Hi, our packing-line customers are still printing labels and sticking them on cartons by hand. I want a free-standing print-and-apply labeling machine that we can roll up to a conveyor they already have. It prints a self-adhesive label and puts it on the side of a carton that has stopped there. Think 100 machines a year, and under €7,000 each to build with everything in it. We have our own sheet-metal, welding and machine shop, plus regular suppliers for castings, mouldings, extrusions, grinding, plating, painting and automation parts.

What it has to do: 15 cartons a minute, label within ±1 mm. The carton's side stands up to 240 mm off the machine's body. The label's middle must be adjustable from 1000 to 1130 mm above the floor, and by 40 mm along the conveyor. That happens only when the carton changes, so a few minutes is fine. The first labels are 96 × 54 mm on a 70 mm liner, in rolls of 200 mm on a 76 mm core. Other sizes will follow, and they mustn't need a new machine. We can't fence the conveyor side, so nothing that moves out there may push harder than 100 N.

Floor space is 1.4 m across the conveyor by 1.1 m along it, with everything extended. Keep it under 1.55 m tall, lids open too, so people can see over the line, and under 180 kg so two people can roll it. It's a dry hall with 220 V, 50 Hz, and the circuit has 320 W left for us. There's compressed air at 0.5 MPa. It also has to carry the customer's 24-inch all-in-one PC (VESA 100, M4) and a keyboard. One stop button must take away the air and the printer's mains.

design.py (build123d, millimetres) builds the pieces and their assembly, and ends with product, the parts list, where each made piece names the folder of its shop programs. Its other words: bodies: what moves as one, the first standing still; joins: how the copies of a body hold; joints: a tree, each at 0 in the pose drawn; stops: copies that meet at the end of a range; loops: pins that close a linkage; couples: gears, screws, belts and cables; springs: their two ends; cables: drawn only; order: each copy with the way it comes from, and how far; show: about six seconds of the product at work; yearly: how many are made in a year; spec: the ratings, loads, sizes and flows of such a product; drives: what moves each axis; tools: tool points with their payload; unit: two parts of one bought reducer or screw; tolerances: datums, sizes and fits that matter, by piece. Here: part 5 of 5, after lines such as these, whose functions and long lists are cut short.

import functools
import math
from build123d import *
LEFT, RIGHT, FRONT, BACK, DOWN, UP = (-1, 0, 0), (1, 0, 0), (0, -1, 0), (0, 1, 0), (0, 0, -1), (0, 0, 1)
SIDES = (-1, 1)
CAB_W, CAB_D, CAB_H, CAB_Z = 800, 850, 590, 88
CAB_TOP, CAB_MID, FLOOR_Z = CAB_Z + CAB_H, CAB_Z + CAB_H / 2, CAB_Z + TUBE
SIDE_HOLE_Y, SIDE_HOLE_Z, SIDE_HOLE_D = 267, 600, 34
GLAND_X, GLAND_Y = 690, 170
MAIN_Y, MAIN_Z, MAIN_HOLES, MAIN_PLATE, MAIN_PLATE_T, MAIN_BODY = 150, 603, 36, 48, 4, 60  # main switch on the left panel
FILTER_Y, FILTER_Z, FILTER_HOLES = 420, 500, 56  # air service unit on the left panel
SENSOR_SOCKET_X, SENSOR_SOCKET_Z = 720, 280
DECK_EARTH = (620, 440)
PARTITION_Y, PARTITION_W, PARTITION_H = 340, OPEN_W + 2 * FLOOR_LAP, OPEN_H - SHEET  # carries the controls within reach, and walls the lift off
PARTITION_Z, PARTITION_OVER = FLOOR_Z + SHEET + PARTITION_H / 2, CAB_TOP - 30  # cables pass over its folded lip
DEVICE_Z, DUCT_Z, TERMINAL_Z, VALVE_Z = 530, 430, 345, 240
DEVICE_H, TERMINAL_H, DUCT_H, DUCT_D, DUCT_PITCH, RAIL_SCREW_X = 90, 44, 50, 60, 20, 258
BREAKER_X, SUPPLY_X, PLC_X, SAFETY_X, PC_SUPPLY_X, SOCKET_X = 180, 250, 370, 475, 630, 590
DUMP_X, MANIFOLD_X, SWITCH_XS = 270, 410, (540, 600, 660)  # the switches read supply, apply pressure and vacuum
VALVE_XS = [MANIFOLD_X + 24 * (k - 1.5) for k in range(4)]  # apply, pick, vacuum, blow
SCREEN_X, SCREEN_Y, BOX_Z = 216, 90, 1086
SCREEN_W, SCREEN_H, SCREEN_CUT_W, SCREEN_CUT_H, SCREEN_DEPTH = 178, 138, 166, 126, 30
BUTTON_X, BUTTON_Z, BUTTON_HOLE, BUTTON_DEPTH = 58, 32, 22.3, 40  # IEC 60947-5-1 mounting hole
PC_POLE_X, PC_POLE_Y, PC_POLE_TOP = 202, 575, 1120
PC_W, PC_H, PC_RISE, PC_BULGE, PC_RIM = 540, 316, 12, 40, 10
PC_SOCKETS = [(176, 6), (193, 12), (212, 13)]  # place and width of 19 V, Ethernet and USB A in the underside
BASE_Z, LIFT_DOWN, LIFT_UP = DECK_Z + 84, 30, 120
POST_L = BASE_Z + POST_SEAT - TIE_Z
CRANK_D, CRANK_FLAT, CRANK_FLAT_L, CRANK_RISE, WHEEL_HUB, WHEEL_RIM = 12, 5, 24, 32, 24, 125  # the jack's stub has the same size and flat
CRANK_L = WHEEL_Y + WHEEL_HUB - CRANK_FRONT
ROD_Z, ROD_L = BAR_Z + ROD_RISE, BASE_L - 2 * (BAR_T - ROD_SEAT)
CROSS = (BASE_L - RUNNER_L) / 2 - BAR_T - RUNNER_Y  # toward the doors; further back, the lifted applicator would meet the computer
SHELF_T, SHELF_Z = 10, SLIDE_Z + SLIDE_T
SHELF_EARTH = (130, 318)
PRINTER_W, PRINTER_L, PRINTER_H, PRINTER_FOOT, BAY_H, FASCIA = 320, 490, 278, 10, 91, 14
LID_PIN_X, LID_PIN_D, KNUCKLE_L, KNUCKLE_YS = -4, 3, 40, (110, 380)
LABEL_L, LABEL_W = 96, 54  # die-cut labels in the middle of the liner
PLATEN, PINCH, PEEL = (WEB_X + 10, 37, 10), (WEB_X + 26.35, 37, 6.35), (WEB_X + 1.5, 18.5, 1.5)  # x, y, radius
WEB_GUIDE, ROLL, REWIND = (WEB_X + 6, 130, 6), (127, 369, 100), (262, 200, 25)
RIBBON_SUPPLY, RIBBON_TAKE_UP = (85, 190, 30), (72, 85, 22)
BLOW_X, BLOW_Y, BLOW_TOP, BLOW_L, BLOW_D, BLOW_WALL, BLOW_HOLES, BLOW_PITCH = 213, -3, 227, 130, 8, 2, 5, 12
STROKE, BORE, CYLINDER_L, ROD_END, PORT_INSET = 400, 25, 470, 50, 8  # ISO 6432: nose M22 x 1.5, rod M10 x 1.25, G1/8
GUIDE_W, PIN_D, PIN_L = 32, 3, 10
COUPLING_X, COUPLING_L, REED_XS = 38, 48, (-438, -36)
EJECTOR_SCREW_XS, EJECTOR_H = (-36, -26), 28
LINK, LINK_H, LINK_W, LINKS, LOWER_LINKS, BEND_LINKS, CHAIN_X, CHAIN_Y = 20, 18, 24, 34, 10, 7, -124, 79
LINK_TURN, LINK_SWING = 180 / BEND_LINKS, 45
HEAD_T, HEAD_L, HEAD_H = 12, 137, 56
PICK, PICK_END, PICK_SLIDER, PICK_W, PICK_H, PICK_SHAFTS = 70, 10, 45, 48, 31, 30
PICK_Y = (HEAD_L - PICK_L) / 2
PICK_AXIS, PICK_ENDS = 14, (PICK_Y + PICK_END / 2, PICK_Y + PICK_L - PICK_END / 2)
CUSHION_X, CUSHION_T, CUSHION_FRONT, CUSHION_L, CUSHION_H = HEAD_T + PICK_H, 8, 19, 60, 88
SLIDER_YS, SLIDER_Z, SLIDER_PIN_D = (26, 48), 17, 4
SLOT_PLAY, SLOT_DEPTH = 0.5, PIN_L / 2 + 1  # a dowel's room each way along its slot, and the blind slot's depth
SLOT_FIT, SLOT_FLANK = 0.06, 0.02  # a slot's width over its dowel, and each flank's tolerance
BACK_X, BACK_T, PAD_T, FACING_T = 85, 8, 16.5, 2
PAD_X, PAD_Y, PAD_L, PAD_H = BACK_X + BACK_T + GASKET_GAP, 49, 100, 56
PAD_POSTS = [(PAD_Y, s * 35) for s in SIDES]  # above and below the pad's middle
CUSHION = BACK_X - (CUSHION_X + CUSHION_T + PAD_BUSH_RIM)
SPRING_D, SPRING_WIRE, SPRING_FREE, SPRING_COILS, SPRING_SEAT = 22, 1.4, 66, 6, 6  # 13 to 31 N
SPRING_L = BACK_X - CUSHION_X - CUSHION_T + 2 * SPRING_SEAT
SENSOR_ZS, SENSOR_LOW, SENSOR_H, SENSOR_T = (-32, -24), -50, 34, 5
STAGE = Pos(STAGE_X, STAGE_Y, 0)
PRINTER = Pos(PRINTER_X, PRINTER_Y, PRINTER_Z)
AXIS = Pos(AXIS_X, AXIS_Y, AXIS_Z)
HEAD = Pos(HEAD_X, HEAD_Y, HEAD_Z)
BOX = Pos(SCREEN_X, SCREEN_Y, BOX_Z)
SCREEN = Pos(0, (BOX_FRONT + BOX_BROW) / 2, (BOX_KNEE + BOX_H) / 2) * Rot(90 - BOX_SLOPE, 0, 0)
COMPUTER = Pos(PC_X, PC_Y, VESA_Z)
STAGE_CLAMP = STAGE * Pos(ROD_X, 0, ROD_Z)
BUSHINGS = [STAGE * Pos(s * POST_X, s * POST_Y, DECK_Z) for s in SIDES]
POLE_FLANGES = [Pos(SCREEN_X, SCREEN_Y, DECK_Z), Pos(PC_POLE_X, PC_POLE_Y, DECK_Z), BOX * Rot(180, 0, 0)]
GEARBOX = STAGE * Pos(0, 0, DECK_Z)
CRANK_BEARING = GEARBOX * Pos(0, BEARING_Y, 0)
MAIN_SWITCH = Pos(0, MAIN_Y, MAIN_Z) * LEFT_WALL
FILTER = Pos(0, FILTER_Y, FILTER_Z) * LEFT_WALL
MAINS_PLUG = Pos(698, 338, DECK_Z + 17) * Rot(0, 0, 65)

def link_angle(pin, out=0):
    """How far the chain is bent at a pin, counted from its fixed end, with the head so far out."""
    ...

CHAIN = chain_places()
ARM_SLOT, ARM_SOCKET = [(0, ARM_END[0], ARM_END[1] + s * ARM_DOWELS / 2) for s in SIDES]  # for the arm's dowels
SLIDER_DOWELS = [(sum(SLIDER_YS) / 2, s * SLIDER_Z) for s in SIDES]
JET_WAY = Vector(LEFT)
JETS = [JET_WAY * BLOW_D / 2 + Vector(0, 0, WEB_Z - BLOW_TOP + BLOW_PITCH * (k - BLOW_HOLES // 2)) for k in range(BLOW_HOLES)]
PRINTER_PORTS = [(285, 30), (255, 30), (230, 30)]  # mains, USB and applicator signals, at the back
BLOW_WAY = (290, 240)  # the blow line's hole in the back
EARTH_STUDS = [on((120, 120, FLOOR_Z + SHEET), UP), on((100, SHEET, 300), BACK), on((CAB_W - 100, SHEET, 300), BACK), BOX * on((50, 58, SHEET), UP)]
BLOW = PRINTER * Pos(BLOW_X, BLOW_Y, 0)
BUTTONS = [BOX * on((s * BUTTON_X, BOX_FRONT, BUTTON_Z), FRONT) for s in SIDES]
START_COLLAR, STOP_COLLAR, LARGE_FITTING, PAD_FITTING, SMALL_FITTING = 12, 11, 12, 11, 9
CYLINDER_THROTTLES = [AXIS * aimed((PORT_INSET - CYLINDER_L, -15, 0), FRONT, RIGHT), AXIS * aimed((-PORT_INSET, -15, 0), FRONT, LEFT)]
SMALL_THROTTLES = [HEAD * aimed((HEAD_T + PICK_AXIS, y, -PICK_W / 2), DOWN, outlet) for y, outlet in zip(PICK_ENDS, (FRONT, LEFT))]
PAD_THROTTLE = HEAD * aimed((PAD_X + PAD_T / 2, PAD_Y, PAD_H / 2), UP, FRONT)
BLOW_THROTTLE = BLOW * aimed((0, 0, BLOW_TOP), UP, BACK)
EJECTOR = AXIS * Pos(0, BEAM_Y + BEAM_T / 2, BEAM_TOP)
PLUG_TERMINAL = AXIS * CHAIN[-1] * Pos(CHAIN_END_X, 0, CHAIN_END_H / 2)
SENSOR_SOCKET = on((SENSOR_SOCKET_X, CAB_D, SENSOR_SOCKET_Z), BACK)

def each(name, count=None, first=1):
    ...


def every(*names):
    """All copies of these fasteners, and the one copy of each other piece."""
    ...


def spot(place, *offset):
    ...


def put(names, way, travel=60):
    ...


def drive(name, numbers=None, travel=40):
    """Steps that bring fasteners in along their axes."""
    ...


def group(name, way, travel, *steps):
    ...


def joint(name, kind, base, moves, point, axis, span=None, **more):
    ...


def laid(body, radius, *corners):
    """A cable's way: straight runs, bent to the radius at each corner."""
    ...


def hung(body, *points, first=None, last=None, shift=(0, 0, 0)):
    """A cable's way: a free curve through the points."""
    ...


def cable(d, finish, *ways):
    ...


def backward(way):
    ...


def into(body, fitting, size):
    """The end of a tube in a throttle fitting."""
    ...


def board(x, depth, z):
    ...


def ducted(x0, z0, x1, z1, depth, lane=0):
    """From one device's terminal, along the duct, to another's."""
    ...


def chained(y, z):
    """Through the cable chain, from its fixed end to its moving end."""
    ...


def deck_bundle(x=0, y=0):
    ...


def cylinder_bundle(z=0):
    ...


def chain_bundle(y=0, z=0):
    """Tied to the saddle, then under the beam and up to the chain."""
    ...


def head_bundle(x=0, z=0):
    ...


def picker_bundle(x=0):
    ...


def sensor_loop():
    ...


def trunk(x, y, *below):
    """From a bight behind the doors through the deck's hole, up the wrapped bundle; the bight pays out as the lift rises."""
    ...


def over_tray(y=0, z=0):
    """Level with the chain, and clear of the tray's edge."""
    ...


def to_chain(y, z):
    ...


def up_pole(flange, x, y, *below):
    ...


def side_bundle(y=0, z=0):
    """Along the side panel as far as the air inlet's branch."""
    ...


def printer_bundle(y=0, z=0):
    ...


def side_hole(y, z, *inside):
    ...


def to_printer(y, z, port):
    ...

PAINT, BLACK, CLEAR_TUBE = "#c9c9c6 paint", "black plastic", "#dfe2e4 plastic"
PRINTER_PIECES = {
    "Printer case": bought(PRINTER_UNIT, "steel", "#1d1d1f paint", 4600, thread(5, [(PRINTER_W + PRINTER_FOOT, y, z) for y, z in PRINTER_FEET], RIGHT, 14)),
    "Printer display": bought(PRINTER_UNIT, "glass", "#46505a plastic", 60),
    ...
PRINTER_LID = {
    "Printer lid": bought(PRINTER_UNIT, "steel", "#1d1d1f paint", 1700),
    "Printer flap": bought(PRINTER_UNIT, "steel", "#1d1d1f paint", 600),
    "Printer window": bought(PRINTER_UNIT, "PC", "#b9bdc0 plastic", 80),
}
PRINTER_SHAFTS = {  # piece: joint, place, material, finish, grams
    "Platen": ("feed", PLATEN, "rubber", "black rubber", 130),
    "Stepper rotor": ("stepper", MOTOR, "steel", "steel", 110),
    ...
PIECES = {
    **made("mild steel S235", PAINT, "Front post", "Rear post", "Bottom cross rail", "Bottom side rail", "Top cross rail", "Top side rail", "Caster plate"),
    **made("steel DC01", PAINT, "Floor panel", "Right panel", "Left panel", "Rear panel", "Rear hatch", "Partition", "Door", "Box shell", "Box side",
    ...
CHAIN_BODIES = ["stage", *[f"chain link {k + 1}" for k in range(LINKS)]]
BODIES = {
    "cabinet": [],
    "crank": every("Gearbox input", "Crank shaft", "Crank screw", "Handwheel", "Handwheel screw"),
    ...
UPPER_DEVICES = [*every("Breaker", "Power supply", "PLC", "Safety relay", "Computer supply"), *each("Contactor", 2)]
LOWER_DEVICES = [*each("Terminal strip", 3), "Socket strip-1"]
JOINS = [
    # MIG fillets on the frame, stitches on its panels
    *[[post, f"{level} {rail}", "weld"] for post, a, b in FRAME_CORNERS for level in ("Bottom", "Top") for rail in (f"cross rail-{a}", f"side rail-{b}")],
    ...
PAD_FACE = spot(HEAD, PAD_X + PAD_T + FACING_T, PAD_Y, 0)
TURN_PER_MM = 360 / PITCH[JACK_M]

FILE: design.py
JOINTS = [
    joint("crank", "hinge", "cabinet", "crank", spot(CRANK_BEARING, 0, 0, CRANK_RISE), FRONT, [-LIFT_DOWN * TURN_PER_MM, LIFT_UP * TURN_PER_MM]),
    joint("jack", "hinge", "cabinet", "jack", spot(GEARBOX), UP),
    joint("lift", "slide", "cabinet", "lift", spot(BUSHINGS[0]), UP, [-LIFT_DOWN, LIFT_UP], holds_by=["Post clamp-1", "Lift post-3"]),
    joint("cross stage", "slide", "lift", "stage", spot(STAGE_CLAMP), BACK, [-CROSS, 0], holds_by=["Stage clamp-1", "Stage rod-2"]),
    joint("apply", "slide", "stage", "carriage", spot(AXIS), RIGHT, [0, STROKE]),
    joint("pick", "slide", "carriage", "picker", spot(HEAD, HEAD_T + PICK_AXIS, SLIDER_YS[0], 0), BACK, [0, PICK]),
    joint("cushion", "slide", "picker", "pad", spot(HEAD, CUSHION_X, *PAD_POSTS[0]), LEFT, [0, CUSHION]),
    joint("printer lid", "hinge", "stage", "printer lid", spot(PRINTER, LID_PIN_X, KNUCKLE_YS[0], BAY_H), FRONT, [0, 90], holds_by="hand"),
    *[joint(row[0], "hinge", "stage", name.lower(), spot(PRINTER, *row[1][:2], BAY_H), UP) for name, row in PRINTER_SHAFTS.items()],
    joint("chain pin 0", "hinge", *CHAIN_BODIES[:2], spot(AXIS * CHAIN[0]), BACK),
    *[joint(f"chain pin {k}", "hinge", CHAIN_BODIES[k], CHAIN_BODIES[k + 1], spot(AXIS * CHAIN[k]), BACK,
            [s * LINK_SWING - link_angle(k) for s in SIDES], limp=True) for k in range(1, LINKS)],
]


def through_back(name):
    return {"put": [name], "path": [[0, 0, 30], [0, 140, 0]]}


def door_steps(k):
    four = range(4 * k - 3, 4 * k + 1)
    return group(f"door {k}", FRONT, 80,
                 put(f"Door-{k}", UP), put(f"Earth stud-{k + 1}", BACK), *drive("Door nut", four), *drive("Earth nut", [k + 1]), put(f"Door pull-{k}", FRONT),
                 put(each("Door tab", 2, 2 * k - 1), FRONT), *drive("Door screw", four))


ORDER = [
    # the welded cabinet
    put("Bottom cross rail-1", UP), put(each("Front post", 2), FRONT), put(each("Bottom side rail", 2), BACK), put(each("Rear post", 2), BACK),
    put("Bottom cross rail-2", BACK), put(each("Caster plate", 4), DOWN), put("Floor panel-1", UP, CAB_H), put("Earth stud-1", UP),
    *group("left wall", LEFT, 60, put("Left panel-1", UP), *drive("Filter nut")), put("Right panel-1", RIGHT),
    *group("rear wall", BACK, 60, put("Rear panel-1", UP), *drive("Hatch nut")),
    *group("partition", UP, CAB_H, put("Partition-1", UP), put(each("Standoff"), BACK)),
    put(each("Top cross rail", 2), UP), put(each("Top side rail", 2), UP),
    put(each("Rivet nut", 8), UP), put(each("Door rivet nut", 8), FRONT), put(each("Catch rivet nut", 4), DOWN),
    *[put([f"Caster fork-{k}", f"Caster wheel-{k}"], DOWN) for k in range(1, 5)], *drive("Caster screw"),
    *[step for k in range(1, 5) for step in group(f"foot {k}", DOWN, 60, put(f"Levelling foot-{k}", UP), put(f"Foot nut-{k}", UP))],
    put("Gland-1", DOWN), put("Gland nut-1", UP), put("Sensor socket-1", BACK), put("Gland nut-2", FRONT), *drive("Earth nut", [1]),
    put("Grommet-1", RIGHT), put("Grommet-2", LEFT), put("Filter regulator-1", LEFT), *drive("Filter screw"),
    put("Main switch-1", RIGHT), put("Switch handle-1", LEFT), *drive("Main switch screw"),
    *group("control panel", FRONT, PARTITION_Y + 60,
           put("Backplate-1", UP), put([*each("DIN rail", 2), "Wire duct-1"], FRONT), *drive("DIN rail screw", travel=80),
           put(["Dump valve-1", *each("Pressure switch", 3)], FRONT),
           put([*every("Manifold", "Apply regulator", "Blow regulator"), *each("Solenoid valve", 2), *each("Jet solenoid valve", 2)], FRONT),
           *drive("Air unit screw"), put(UPPER_DEVICES + LOWER_DEVICES, FRONT)),
    *drive("Backplate screw"), put(each("Door catch", 2), DOWN), *drive("Catch screw"),
    # deck, lift and cross stage
    *group("deck", UP, 260,
           put("Deck-1", UP), put(["Jack bush-1", *each("Ball bushing", 2), *each("Post clamp", 2), *each("Pole flange", 2)], UP),
           *drive("Bushing screw"), *drive("Post flange screw"), *drive("Pole flange screw", range(1, 9)),
           put(["Bundle bush-1", *each("Cable bush", 2)], DOWN), *drive("Deck earth screw"),
           put("Jack screw-1", UP, 260), put(every("Gearbox housing", "Gearbox output", "Gearbox input"), UP), *drive("Gearbox screw"),
           *group("crank bearing", UP, 40, put("Crank bearing-1", UP), put("Crank bush-1", BACK)), *drive("Crank bearing screw", travel=60),
           put("Crank shaft-1", BACK, CRANK_L), *drive("Crank screw"), put("Handwheel-1", BACK), *drive("Handwheel screw"),
           *group("posts", UP, POST_L, put("Stage base-1", UP), put(each("Lift post", 4), DOWN), *drive("Post screw")),
           # turning the jack screw draws the nut on, and centres the tie plate before its screws are tightened
           *group("tie", DOWN, 90, put("Tie plate-1", UP), put("Jack nut-1", DOWN), *drive("Nut flange screw")), *drive("Tie screw"),
           *drive("Post pinch screw"),
           *group("rods", UP, 60,
                  put("End bar-1", UP), put(each("Stage rod", 2), BACK), *drive("Rod screw", [1, 2]), put(["Ball block-1", "Ball block-3"], BACK, ROD_L),
                  put("Stage clamp-1", BACK, ROD_L), put(["Ball block-2", "Ball block-4"], BACK, ROD_L), put("Stop collar-1", BACK),
                  put("End bar-2", BACK), *drive("Rod screw", [3, 4]), *drive("Stop collar screw"), *drive("Stage pinch screw")),
           *drive("End bar screw", travel=60)),
    *drive("Deck screw"), put("Rear hatch-1", BACK, 15), *drive("Hatch screw"),
    *group("slide", UP, 60,
           put("Slide plate-1", UP),
           *group("upright", UP, 40,
                  put("Gusset-1", UP), *drive("Gusset dowel"), put("Upright-1", FRONT), *drive("Gusset screw"), *drive("Foot dowel"), *drive("Beam dowel")),
           *drive("Upright washer"), *drive("Upright screw")),
    *drive("Slide plate screw"), put("Shelf-1", UP), *drive("Shelf screw"), *drive("Earth screw"),
    # applicator
    put("Packer-1", FRONT),
    *group("axis", FRONT, 160,
           put("Axis beam-1", UP), *drive("Guide pin"), put("Nose bracket-1", FRONT), *drive("Nose screw"), put("Tube saddle-1", DOWN), *drive("Saddle screw"),
           *group("arm", BACK, 40,
                  put("Arm-1", UP), *drive("Arm dowel"), put("Guide rail-1", FRONT), *drive("Rail screw"),
                  put("Guide block-1", RIGHT, 240), put("Guide block-2", RIGHT, 240), put("Tow bracket-1", FRONT), *drive("Tow screw")),
           *drive("Guide screw"),
           *group("cylinder", LEFT, 120,
                  put([*every("Cylinder body", "Piston rod"), *each("Reed switch", 2)], UP), put(each("Cylinder throttle", 2), FRONT)),
           put("Nose nut-1", RIGHT), put("Rod nut-1", RIGHT), put("Floating joint-1", RIGHT), put("Rod nut-2", RIGHT),
           *group("head plate", RIGHT, 60, put("Head plate-1", UP), *drive("Pick dowel", [1])), *drive("Arm screw"),
           *group("pick", RIGHT, 60,
                  put(every("Pick cylinder", "Pick slider", "Pick switch"), UP), *drive("Slider dowel", [2]), *drive("Pick dowel", [2]),
                  put(each("Small throttle", 2), DOWN)),
           *drive("Pick screw", travel=20),
           *group("cushion", RIGHT, 50,
                  put("Cushion plate-1", UP), *drive("Slider dowel", [1]), put(each("Pad bush", 2), RIGHT), *drive("Pad bush screw"),
                  put("Contact sensor-1", FRONT), *drive("Sensor screw")),
           *drive("Cushion screw"), put("Pad spring-1", RIGHT),
           *group("pad", RIGHT, 90,
                  put("Pad back-1", UP), put(each("Pad post", 2), LEFT), *drive("Pad post screw"), put("Pad gasket-1", RIGHT),
                  *group("pad face", RIGHT, 40, put("Vacuum pad-1", UP), put("Pad facing-1", RIGHT), put("Pad throttle-1", UP)), *drive("Pad screw")),
           put(each("Pad bumper", 2), LEFT, 15), put("Post clip-1", DOWN, 20), put("Post clip-2", UP, 20),
           *group("chain tray", UP, 60, put("Chain tray-1", UP), *drive("Fixed end nut")), *drive("Chain tray screw"),
           put(every("Ejector body", "Ejector silencer"), UP), *drive("Ejector screw")),
    *drive("Beam screw"),
    put("Chain fixed end-1", UP), *drive("Fixed end screw"),
    # the chain comes snapped together, and is laid in as one
    *[{"put": [link], "in_place": "opened"} for link in (*each("Chain link", LINKS), "Chain moving end-1")],
    put("Plug terminal-1", UP), *drive("Moving end screw"),
    # printer
    *group("printer stand", UP, 40, put("Printer plate-1", UP), put(each("Plate stay", 2), LEFT), *drive("Stay screw")), *drive("Stay foot screw"),
    put(every(*PRINTER_PIECES, *PRINTER_LID, *PRINTER_SHAFTS), UP, 300), *drive("Printer screw"),
    {**put("Label roll-1", UP, 200), "aside": {piece: [-PRINTER_W, 0, 0] for piece in every(*PRINTER_LID)}},  # the lid is swung open
    *group("blow tube", FRONT, 40,
           put("Blow bracket-1", UP), put("Blow clamp-1", FRONT), *drive("Blow clamp screw"), put("Blow tube-1", UP, BLOW_L + 10),
           *drive("Blow set screw"), *drive("Blow end screw"), put("Blow throttle-1", UP)),
    *drive("Blow bracket screw"),
    # computer and screen stations
    put(every("Screen pole", "Computer pole"), UP), *drive("Pole pinch screw", [1, 2]),
    *group("tray", UP, 160, put("Keyboard tray-1", UP), put("Tray bracket-1", UP), put("Pole clamp-1", RIGHT), *drive("Tray screw"),
           *drive("Clamp pinch screw", [1])),
    put("Keyboard-1", UP),
    *group("computer", UP, 80, put("Pole clamp-2", UP), put("Computer plate-1", LEFT), *drive("Computer plate screw"),
           put(every("Computer case", "Computer display"), LEFT), *drive("VESA screw")),
    *drive("Clamp pinch screw", [2]), put("Pole cap-1", UP),
    *group("screen box", UP, 60,
           put("Box shell-1", UP), *drive("Latch nut"), put("Earth stud-4", UP, 20), put("Box side-1", LEFT), put("Box side-2", RIGHT),
           put("Box frame-1", BACK), *drive("Earth nut", [4], 20), through_back("Box doubler-1"), put("Pole flange-3", DOWN),
           *drive("Pole flange screw", range(9, 13)), through_back("Cable bush-3"),
           put(every("Start button", "Start cap"), FRONT), put(every("Stop button", "Stop mushroom"), FRONT), put(each("Button nut", 2), BACK, 45),
           put("Box latch-1", UP), *drive("Latch screw"),
           put(every("Touchscreen", "Touch glass"), SCREEN.z_axis.direction),
           {"put": ["Box cover-1"], "path": [[0, 0, -10], [0, 40, 0]]}, *drive("Cover screw")),
    *drive("Pole pinch screw", [3]),
    *door_steps(1), *door_steps(2), *drive("Tab screw"), put("Mains plug-1", FRONT, 400),
]

# Electrics; each cable is drawn once with all its cores.
# 220 V 50 Hz, 2 A: plug, floor gland, main switch, terminal strip 1, breaker C6; from there the 24 V supply, the computer's 19 V supply (3.4 A)
#   and, through both contactors in series, the printer's socket (150 W). With the main switch off, only its shrouded terminals are live.
# Earth: terminal strip 1 to the floor's stud, from there to both doors, the screen box, the deck and the shelf; the backplate by its rail.
# 24 V, 4.2 A (1.6 A used): power supply to terminal strip 2, then PLC, touchscreen and safety relay.
# Safe 24 V, 0.8 A: safety relay to both contactors' coils and to the common of the PLC's outputs. The stop button opens both of its channels,
#   which drops every valve, vents the air and takes the mains off the printer. The contactors' mirror contacts lie in the reset loop.
# Reset and start: the PLC reads the safety relay, and a stop clears its outputs. The green button's first contact resets the relay, which moves
#   nothing; the printer is set not to feed at power-up. Only a fresh press, read by the second contact, opens the soft-start valve:
#   the head creeps home as the air rises slowly, and the cycle waits for full pressure and both home switches.
# PLC outputs, 0.13 A each at most: soft-start, apply, pick, vacuum and blow valves; print start by the printer's signal cable.
# PLC inputs, by terminal strip 3: two reed switches (deck hole), pick switch and pad contact sensor (plug terminal, chain, deck hole), supply,
#   apply-pressure and vacuum switches, carton sensor (rear socket), and label ready, media out and ribbon out from the printer; directly:
#   safety relay and green button. The apply stroke waits for the pick switch, so that the pad is clear of the printer, and is barred over
#   0.16 MPa. The blow opens after 25 of feed, when the label lies before the jets; the vacuum switch finds a label at -0.04 MPa.
# Printer, 24 V 6 A from its own supply: its board drives stepper (1.7 A a phase), printhead and display. The computer sends jobs by USB
#   and talks to the PLC by Ethernet.
BELOW, ABOVE = DEVICE_Z - DEVICE_H / 2, DEVICE_Z + DEVICE_H / 2
STRIP_TOP, STRIP_FOOT = TERMINAL_Z + TERMINAL_H / 2, TERMINAL_Z - TERMINAL_H / 2
EARTH, GREY = "#9bb51e plastic", "grey plastic"
RISER = (735, 130, 480)  # the bight before the side hole; it pays out as the lift rises


def from_valve(k, port):
    return [board(VALVE_XS[k], 73, VALVE_Z + 9 * port), board(VALVE_XS[k], 250, VALVE_Z + 9 * port)]


def from_strip(x):
    return [board(x, 69, TERMINAL_Z), board(x, 250, TERMINAL_Z)]


def from_top(x, depth, level=610):
    return [board(x, depth, ABOVE), board(x, depth, level)]


def to_partition(x, dx, dy):
    """From a device's top, along under the deck to where the computer's leads cross the partition."""
    return [*from_top(x, 45, PARTITION_OVER + dy), board(PC_POLE_X + dx, 45, PARTITION_OVER + dy)]


def at_filter(*corners):
    return [spot(FILTER, *corner) for corner in corners]


def to_computer(dx, dy, port):
    """Out of the pole's top, over the clamp and under the computer to its sockets."""
    x, py, z = spot(COMPUTER, -PC_BULGE - PC_RIM / 2, port, PC_RISE - PC_H / 2)
    return hung("cabinet", (PC_POLE_X + dx, PC_POLE_Y + dy, PC_POLE_TOP + 2), (PC_POLE_X + 2 * dx, PC_POLE_Y + 24, PC_POLE_TOP + 26),
                (PC_POLE_X + 2 * dx - 4, PC_POLE_Y + 60, 1110), (x + 25, py - 60, z - 32), (x + 6, py - 18, z - 30), (x, py, z), first=UP, last=UP)


def in_printer(*corners):
    return laid("stage", 10, *[spot(PRINTER, *c) for c in corners])

CABLES = [
    # mains and earth
    cable(8, "black rubber",
          hung("cabinet", spot(MAINS_PLUG), (749, 280, 696), (779, 218, 695), (780, 168, 695), (751, 121, 695), (704, 83, 698), (645, 67, 704),
               (589, 80, 697), (544, 121, 695), (523, 190, 695), (544, 260, 695), (607, 297, 695), (668, 291, 695), (704, 256, 695), (712, 204, 695),
               (685, 149, 695), (649, 91, 695), (638, 42, 695), (640, 2, 696), (642, -24, 660), (639, -20, 597), (649, -20, 508), (666, -20, 397),
               (685, -20, 298), (692, -20, 181), (GLAND_X, -8, 70), (GLAND_X, 70, 30), (GLAND_X, 150, 50), first=-MAINS_PLUG.y_axis.direction),
          laid("cabinet", 25, (GLAND_X, GLAND_Y, FLOOR_Z - 28), (GLAND_X, GLAND_Y, FLOOR_Z + 35), (600, MAIN_Y + 11, FLOOR_Z + 10),
               (40, MAIN_Y + 11, FLOOR_Z + 10), spot(MAIN_SWITCH, -11, 40, -MAIN_PLATE / 2))),
    cable(8, "black rubber", laid("cabinet", 25, spot(MAIN_SWITCH, 11, 40, -MAIN_PLATE / 2), (40, MAIN_Y - 11, 270), board(215, 40, 270), board(215, 40, STRIP_FOOT))),
    cable(3, EARTH, laid("cabinet", 12, *from_strip(170), (120, 120, 250), spot(EARTH_STUDS[0], 0, 0, 12))),
    *[cable(3, EARTH, laid("cabinet", 12, spot(EARTH_STUDS[0], 0, 0, 12), (120, 120, 180), (x, 90, 180), (x, 70, 300)),
            hung("cabinet", (x, 55, 390), first=FRONT), hung("cabinet", spot(stud, 0, 0, 30), spot(stud, 0, 0, 12)))
      for stud, x in ((EARTH_STUDS[1], 75), (EARTH_STUDS[2], CAB_W - 75))],
    *[cable(8, GREY, laid("cabinet", 0, (x, 80, 240), (x, 75, 270))) for x in (75, CAB_W - 75)],  # connectors that unplug the doors' earth leads
    cable(3, EARTH, up_pole(POLE_FLANGES[0], 5, 5, spot(EARTH_STUDS[0], 0, 0, 12), (120, 120, 610)),
          laid("cabinet", 12, spot(BOX, 5, 5, 10), spot(BOX, 5, 5, 45), spot(EARTH_STUDS[3], 0, 0, 43), spot(EARTH_STUDS[3], 0, 0, 12))),
    cable(3, EARTH, side_hole(0, 0, spot(EARTH_STUDS[0], 0, 0, 12), (120, 120, 170), (735, 120, 170), RISER), printer_bundle(),
          hung("stage", spot(STAGE * Pos(*SHELF_EARTH), 12, 22, SHELF_Z - 12), spot(STAGE * Pos(*SHELF_EARTH), 2, 4, SHELF_Z - 3))),
    cable(3, EARTH, laid("cabinet", 12, spot(EARTH_STUDS[0], 0, 0, 12), (120, 120, 620),
                         *[(160, y, PARTITION_OVER) for y in (260, 400)], (480, DECK_EARTH[1], CAB_TOP - 12),
                         (DECK_EARTH[0] - 4, DECK_EARTH[1], CAB_TOP - 3))),
    # on the backplate: mains, 24 V, then safe 24 V with the contacts that report back
    *[cable(4, GREY, ducted(*run)) for run in (
        (200, STRIP_TOP, 160, BELOW, 20), (180, BELOW, 240, BELOW, 30), (180, BELOW, 620, BELOW, 50), (200, BELOW, 520, BELOW, 50, -8),
        (540, BELOW, 580, BELOW, 50, 8), (600, BELOW, 560, STRIP_TOP, 40),
        (260, BELOW, 300, STRIP_TOP, 20), (280, STRIP_TOP, 320, BELOW, 30), (320, STRIP_TOP, 460, BELOW, 40), (360, BELOW, 400, STRIP_TOP, 20),
        (460, BELOW, 420, BELOW, 20, 8), (480, BELOW, 520, BELOW, 20, 8), (500, BELOW, 560, BELOW, 30, 8))],
    *[cable(3, GREY, laid("cabinet", 9, board(PLC_X + 8 * k, 56, BELOW), board(PLC_X + 8 * k, 56, 466), board(PLC_X + 8 * k, 95, 466), board(x, 95, 311),
                          board(x, depth, 311), board(x, depth, VALVE_Z + top)))
      for k, (x, depth, top) in enumerate([(DUMP_X, 20, 50), *[(x, 46, 56) for x in VALVE_XS]])],
    *[cable(3, GREY, laid("cabinet", 12, board(x, 20, VALVE_Z + 15), board(x, 20, 290), board(x, 110, 310), board(end, 110, TERMINAL_Z), board(end, 69, TERMINAL_Z)))
      for x, end in zip(SWITCH_XS, (405, 423, 432))],
    cable(4, GREY, laid("cabinet", 15, spot(SENSOR_SOCKET, 0, 0, -14), spot(SENSOR_SOCKET, 0, 0, -90), *[(CAB_W - 13, y, SENSOR_SOCKET_Z) for y in (700, 190)],
                        board(441, 123, TERMINAL_Z), board(441, 69, TERMINAL_Z))),
    # screen: 24 V and serial line; stop and start to the safety relay, start to the PLC
    *[cable(d, GREY, up_pole(POLE_FLANGES[0], x, y, *from_top(source, 40)),
            hung("cabinet", spot(BOX, x, y, 20), spot(BOX, socket, 40, 95), spot(BOX * SCREEN, socket, 0, -SCREEN_DEPTH), first=UP, last=SCREEN.z_axis.direction))
      for d, x, y, source, socket in ((4, -7, 3, SUPPLY_X, -12), (5, -1, 7, 330, 8))],
    *[cable(4, GREY, up_pole(POLE_FLANGES[0], 5 * s, y, *from_top(source, 60), board(source - 20, 190, 610)),
            hung("cabinet", spot(BOX, 5 * s, y, 8), spot(BOX, 18 * s, 8, BUTTON_Z), spot(BOX, 44 * s, 12, BUTTON_Z), spot(BUTTONS[s > 0], 0, 0, -BUTTON_DEPTH),
                 first=UP, last=FRONT)) for s, y, source in ((-1, -6, SAFETY_X - 10), (1, -5, SAFETY_X + 10), (-1, -2, PLC_X + 50))],
    # computer: 19 V, Ethernet, USB to the printer
    cable(4, "black rubber", up_pole(POLE_FLANGES[1], -3, 2, *to_partition(PC_SUPPLY_X, -3, 2)), to_computer(-3, 2, PC_SOCKETS[0][0])),
    cable(5, "black rubber", up_pole(POLE_FLANGES[1], 0, -3, *to_partition(350, 0, -3)), to_computer(0, -3, PC_SOCKETS[1][0])),
    cable(5, "black rubber", backward(to_computer(3, 2, PC_SOCKETS[2][0])),
          side_hole(3, -3, *[(PC_POLE_X + 3, PC_POLE_Y + 2, z) for z in (BOX_Z, PARTITION_OVER)], *to_partition(PC_POLE_X, 3, 0)[-1:], (690, 270, 625), RISER),
          to_printer(3, -3, PRINTER_PORTS[1])),
    # printer: mains, signals and its own leads
    cable(6, "black rubber", side_hole(-3, -3, *from_strip(SOCKET_X + 20), RISER), to_printer(-3, -3, PRINTER_PORTS[0])),
    cable(5, "black rubber", side_hole(4, 2, *from_strip(414), RISER), to_printer(4, 2, PRINTER_PORTS[2])),
    *[cable(3, GREY, in_printer(*corners)) for corners in (
        [(285, 480, 30), (285, 420, 30)], [(250, 320, 18), (188, 320, 18)], [(230, 480, 30), (230, 370, 18), (188, 370, 18)],
        [(255, 480, 30), (255, 450, 30), (238, 425, 24), (238, 350, 18), (188, 350, 18)], [(175, 172, 18), (175, 110, 18), (229, 110, 18)],
        [(117, 172, 18), (117, 60, 18), (117, 40, 30), (117, 5.5, 30)],
        [(140, 176, 24), (140, 176, 45), (168, 135, 45), (168, 135, 74), (168, 105, 74), (168, 105, 125), (178, 88, 125), (176, 70, 125)])],
    cable(3, "black rubber", hung("stage", *[spot(PRINTER, *point) for point in ((218, 15, 101), (246, 11, 110), (265, 11, 112), (286, 14, 117))])),  # peel sensor
    # air: inlet hose to the filter-regulator outside, soft-start valve, manifold, pressure switches
    cable(6, CLEAR_TUBE,
          side_hole(-4, 2, *at_filter((-34, -24, 0), (-80, -24, 0), (-80, -24, 90), (FILTER_Y - SIDE_HOLE_Y - 6, -40, 90), (FILTER_Y - SIDE_HOLE_Y - 6, -40, 4),
                                      (FILTER_Y - SIDE_HOLE_Y - 6, 70, 4)), (70, 295, 612), (690, 295, 612)),
          hung("cabinet", (846, 468, 655), (850, 412, 700), (850, 365, 772), (850, 292, 853), (850, 222, 892), (850, 176, 876), (850, 144, 831),
               (850, 122, 764), (850, 121, 691), (850, 140, 625), first=UP)),
    cable(8, "blue plastic", laid("cabinet", 24, *at_filter((34, -24, 0), (FILTER_Y - SIDE_HOLE_Y + 6, -24, 0), (FILTER_Y - SIDE_HOLE_Y + 6, 75, 0)),
                                  board(75, 24, VALVE_Z), board(DUMP_X - 27, 24, VALVE_Z))),
    cable(8, "blue plastic", laid("cabinet", 0, board(DUMP_X + 27, 24, VALVE_Z), board(MANIFOLD_X - 64, 24, VALVE_Z))),
    cable(4, "blue plastic", laid("cabinet", 14, board(MANIFOLD_X + 64, 24, VALVE_Z), board(505, 24, VALVE_Z), board(505, 24, 190),
                                  board(SWITCH_XS[0], 24, 190), board(SWITCH_XS[0], 24, VALVE_Z - 27))),
    cable(4, "blue plastic", laid("cabinet", 14, board(VALVE_XS[0], 69, VALVE_Z - 42), board(VALVE_XS[0], 100, VALVE_Z - 42), board(SWITCH_XS[1], 100, 180),
                                  board(SWITCH_XS[1], 24, 180), board(SWITCH_XS[1], 24, VALVE_Z - 27))),
    # air: blow tube, along the side of the printer's media bay, clear of the rolls
    cable(4, CLEAR_TUBE, side_hole(0, 4, *from_valve(3, 1), RISER), to_printer(0, 4, BLOW_WAY),
          laid("stage", 20, spot(PRINTER, BLOW_WAY[0], 470, BLOW_WAY[1]), *[spot(PRINTER, PRINTER_W - 11, y, BLOW_WAY[1]) for y in (420, 130)],
               spot(BLOW, 0, 75, BLOW_TOP + SMALL_FITTING), spot(BLOW_THROTTLE, 1.6 * SMALL_FITTING, 0, SMALL_FITTING))),
    # air: both ends of the cylinder, with their reed switches
    cable(6, CLEAR_TUBE, trunk(-6, -4, *from_valve(0, 1)), cylinder_bundle(-1.5), into("stage", CYLINDER_THROTTLES[0], LARGE_FITTING)),
    cable(3, CLEAR_TUBE, trunk(-8, 2, *from_strip(360)), cylinder_bundle(2.5),
          hung("stage", (70, 254, 989), spot(AXIS, REED_XS[0] + 11, -12, -12), last=LEFT)),
    cable(6, CLEAR_TUBE, trunk(0, -7, *from_valve(0, -1)),
          hung("stage", (392, 234, 925), (372, 238, 975), (392, 246, 1008)), into("stage", CYLINDER_THROTTLES[1], LARGE_FITTING)),
    cable(3, "black rubber", trunk(6, -5, *from_strip(369)),
          hung("stage", (432, 238, 930), (425, 250, 975), (385, 275, 980), (384, 288, 994), spot(AXIS, REED_XS[1] - 11, 12, -12), last=RIGHT)),
    # air: ejector supply and vacuum sensing
    cable(6, CLEAR_TUBE, trunk(0, 0, *from_valve(2, 1)),
          hung("stage", (407, 250, 945), (361, 250, 996), (319, 255, 1060), (322, 280, 1117), (374, 288, 1140), (422, 298, 1130),
               spot(EJECTOR, -16, -11, EJECTOR_H + 18), last=DOWN)),
    cable(6, CLEAR_TUBE, trunk(-4, 6, board(SWITCH_XS[2], 24, VALVE_Z - 27), board(SWITCH_XS[2], 24, 180), board(SWITCH_XS[2], 250, 180)),
          hung("stage", (385, 245, 925), (358, 244, 975), (342, 256, 1025), (345, 292, 1062), spot(EJECTOR, -60, -11, 21), last=RIGHT)),
    # through the chain: vacuum to the pad, two tubes to the pick cylinder, the head's sensor cable
    cable(6, CLEAR_TUBE,
          hung("stage", spot(EJECTOR, -52, 3, 21), (378, 335, 1073), (396, 353, 1072), (408, 353, 1056), first=LEFT, last=DOWN), chained(-3, -3),
          head_bundle(-2, 2), picker_bundle(1), hung("pad", (645, 240, 1058), first=RIGHT), into("pad", PAD_THROTTLE, PAD_FITTING)),
    cable(4, CLEAR_TUBE, trunk(2, 8, *from_valve(1, -1)), to_chain(-3, 3), head_bundle(-2, -2),
          hung("carriage", (588, 250, 1064), (586, 222, 1028), (587, 214, 998)), into("carriage", SMALL_THROTTLES[0], SMALL_FITTING)),
    cable(4, CLEAR_TUBE, trunk(6, 5, *from_valve(1, 1)), to_chain(3, 3),
          hung("carriage", (538, 366, 1105), (542, 374, 1050), (545, 374, 1005), first=(0.4, 0.2, -1), last=DOWN), into("carriage", SMALL_THROTTLES[1], SMALL_FITTING)),
    cable(4, CLEAR_TUBE, trunk(8, 0, *from_strip(378)), to_chain(3, -3),
          hung("carriage", (522, 372, 1138), (534, 358, 1143), (522, 346, 1146), spot(PLUG_TERMINAL, 10, -10, 5), last=LEFT)),
    cable(3, CLEAR_TUBE, hung("carriage", spot(PLUG_TERMINAL, 10, -15, 5), first=RIGHT), head_bundle(2, 2), picker_bundle(-1), sensor_loop(),
          hung("picker", (608, 242, 956), spot(HEAD, CUSHION_X + CUSHION_T / 2, CUSHION_FRONT - SENSOR_T / 2, SENSOR_LOW), first=(0.2, 1, -0.3), last=UP)),
    cable(3, CLEAR_TUBE, hung("carriage", spot(PLUG_TERMINAL, 10, -5, 5), first=RIGHT), head_bundle(),
          hung("carriage", (592, 246, 1060), (594, 230, 1025), (597, 231, 999), spot(HEAD, HEAD_T + PICK_H - 6.5, PICK_Y, -PICK_W / 2 - 4), last=BACK)),
    # spiral wrap round the bundles
    cable(21, "#b4b9bf plastic", deck_bundle()),
    cable(11, CLEAR_TUBE, deck_bundle(-5, -1)[-1:], cylinder_bundle()),
    cable(13, CLEAR_TUBE, deck_bundle(3, 3)[-1:], chain_bundle(), over_tray(), chained(0, 0)[:1]),
    cable(11, CLEAR_TUBE, head_bundle(), picker_bundle(), sensor_loop()),
    cable(16, "#5d6268 plastic", side_bundle(), printer_bundle()),
    cable(18, "#d6cfb6 plastic", hung("stage", (417, 238, 908), (426, 242, 935))),  # push-in connector in the bundle
]


def stroke(marks, speed):
    """The head passes these marks at this speed, and the chain rolls with it, one link at a time."""
    pins = [k for k in range(LINKS) if k not in (0, LOWER_LINKS - 2)]
    return [{"move": {"apply": out, **{f"chain pin {k}": link_angle(k, out) - link_angle(k) for k in pins}}, "seconds": round(2 * LINK / speed, 2),
             "steady": True} for out in marks]


def feed(length):
    """So much label is printed and peeled; web and ribbon pull their rolls round."""
    return {"feed": math.degrees(length / PLATEN[2]), "label roll": -math.degrees(length / ROLL[2]), "ribbon supply": -math.degrees(length / RIBBON_SUPPLY[2])}


MARKS = list(range(0, STROKE + 1, 2 * LINK))
OUT_SPEED, HOME_SPEED = 300, 600  # as the cylinder's throttles are set
PAD_GIVE = 22  # the contact sensor switches at 2, and the head turns back 20 later

product = {
    "name": "Side print-and-apply labeling machine",
    "yearly": 100,
    "pieces": PIECES,
    "bodies": BODIES,
    "joins": JOINS,
    "joints": JOINTS,
    "stops": [
        {"joint": "lift", "at": LIFT_UP, "between": ["Tie plate-1", "Ball bushing-1"]},
        {"joint": "lift", "at": -LIFT_DOWN, "between": ["Stage base-1", "Gearbox housing-1"]},
        {"joint": "cross stage", "at": -CROSS, "between": ["Ball block-3", "End bar-1"]},
        {"joint": "cross stage", "at": 0, "between": ["Ball block-4", "Stop collar-1"]},
        {"joint": "cushion", "at": 0, "between": ["Pad bumper-1", "Pad bush-1"]},
        {"joint": "cushion", "at": CUSHION, "between": ["Pad back-1", "Pad bush-1"]},
        {"joint": "printer lid", "at": 90, "between": ["Printer lid-1", "Printer case-1"]},
    ],
    "loops": [{"between": [CHAIN_BODIES[-1], "carriage"], "at": spot(AXIS * CHAIN[-1]), "axis": list(BACK)}],
    "couples": [
        {"follows": "jack", "drive": "crank", "ratio": -1, "between": ["Gearbox output-1", "Gearbox input-1"], "unit": True},
        {"follows": "lift", "drive": "jack", "ratio": -1 / TURN_PER_MM, "between": ["Jack nut-1", "Jack screw-1"]},
        {"follows": "stepper", "drive": "feed", "between": ["Stepper rotor-1", "Platen-1"], "belt": "Platen belt-1"},
        # both take-ups are overdriven, and slip on their clutches
        {"follows": "liner rewind", "drive": "stepper", "between": ["Rewind spindle-1", "Stepper rotor-1"], "belt": "Rewind belt-1"},
        {"follows": "ribbon take-up", "drive": "stepper", "between": ["Ribbon spindle-1", "Stepper rotor-1"], "belt": "Ribbon belt-1"},
        {"follows": "pinch", "drive": "feed", "between": ["Pinch roller-1", "Platen-1"], "friction": True},
    ],
    "springs": [{"copy": "Pad spring-1", "from": ["pad", spot(HEAD, BACK_X + SPRING_SEAT, PAD_Y, 0)],
                 "to": ["picker", spot(HEAD, BACK_X + SPRING_SEAT - SPRING_L, PAD_Y, 0)]}],
    # Ratings at 0.5 MPa, the apply cylinder's by its return stroke. It has no guard, so its regulator is locked at 0.15 MPa: 74 N out, 62 N home.
    "drives": [
        {"joint": "apply", "by": ["Cylinder body-1", "Piston rod-1"], "rated": 206, "peak": 245, "speed": HOME_SPEED},
        {"joint": "pick", "by": ["Pick cylinder-1", "Pick slider-1"], "rated": 31, "peak": 39, "speed": 300},
        {"joint": "feed", "by": ["Stepper stator-1", "Stepper rotor-1"], "rated": 1, "peak": 1.5, "speed": 1163},
    ],
    "tools": [{"on": "Pad facing-1", "at": PAD_FACE, "payload_kg": 0.005}],
    "tolerances": {  # the flanks of the dowel slots
        "Head plate": {"features": [{"at": [HEAD_T - SLOT_DEPTH / 2, PICK_ENDS[1], s * (PIN_D + SLOT_FIT) / 2], "place": SLOT_FLANK} for s in SIDES]
                       + [{"at": [SLOT_DEPTH / 2, ARM_SLOT[1] + s * (PIN_D + SLOT_FIT) / 2, ARM_SLOT[2]], "place": SLOT_FLANK} for s in SIDES]},
        "Cushion plate": {"features": [{"at": [CUSHION_T / 2, SLIDER_DOWELS[1][0] + s * (SLIDER_PIN_D + SLOT_FIT) / 2, SLIDER_Z], "place": SLOT_FLANK}
                                       for s in SIDES]},
    },
    "cables": CABLES,
    "order": ORDER,
    "show": [
        {"move": {"pick": PICK}, "seconds": 0.7},
        {"move": feed(LABEL_L + 3), "seconds": 1.2, "steady": True},
        {"move": {"pick": 0}, "seconds": 0.7},
        *stroke(MARKS[1:], OUT_SPEED),
        {"move": {"cushion": PAD_GIVE}, "seconds": 0.4},  # against the carton
        {"move": {"cushion": 0}, "seconds": 0.4},
        *stroke(MARKS[-2::-1], HOME_SPEED),
    ],
    "spec": {
        "grams": 150000, "size": [None, None, 1350], "volts": 220, "mates": [["Computer plate-1", "VESA 100"]],
        "watts": 320,  # an estimate: printer, computer and 24 V supply
        "flows": [  # the blow tube; then the pad's suction, 0.6 bar below the room's with a label on and 0.07 without
            {"of": "air", "bar": 1, "in": spot(BLOW_THROTTLE, 1.5 * SMALL_FITTING, 0, SMALL_FITTING),
             "out": spot(BLOW * Pos(0, 0, BLOW_TOP), *(JETS[0] - JET_WAY / 2)), "bore": 0.8},
            {"of": "air", "bar": 0.6, "in": spot(HEAD, PAD_X + PAD_T + FACING_T / 2, PAD_Y, 0),
             "out": spot(PAD_THROTTLE, 1.5 * PAD_FITTING, 0, PAD_FITTING), "bore": 0.5},
        ],
        "work": [{"drive": "crank", "by": "hand", "out": "lift", "travel": LIFT_DOWN + LIFT_UP, "newtons": 400}],
        "loads": [{"on": "Vacuum pad-1", "newtons": 245, "way": list(LEFT), "at": spot(HEAD, PAD_X + PAD_T, PAD_Y, 0)}],
    },
}
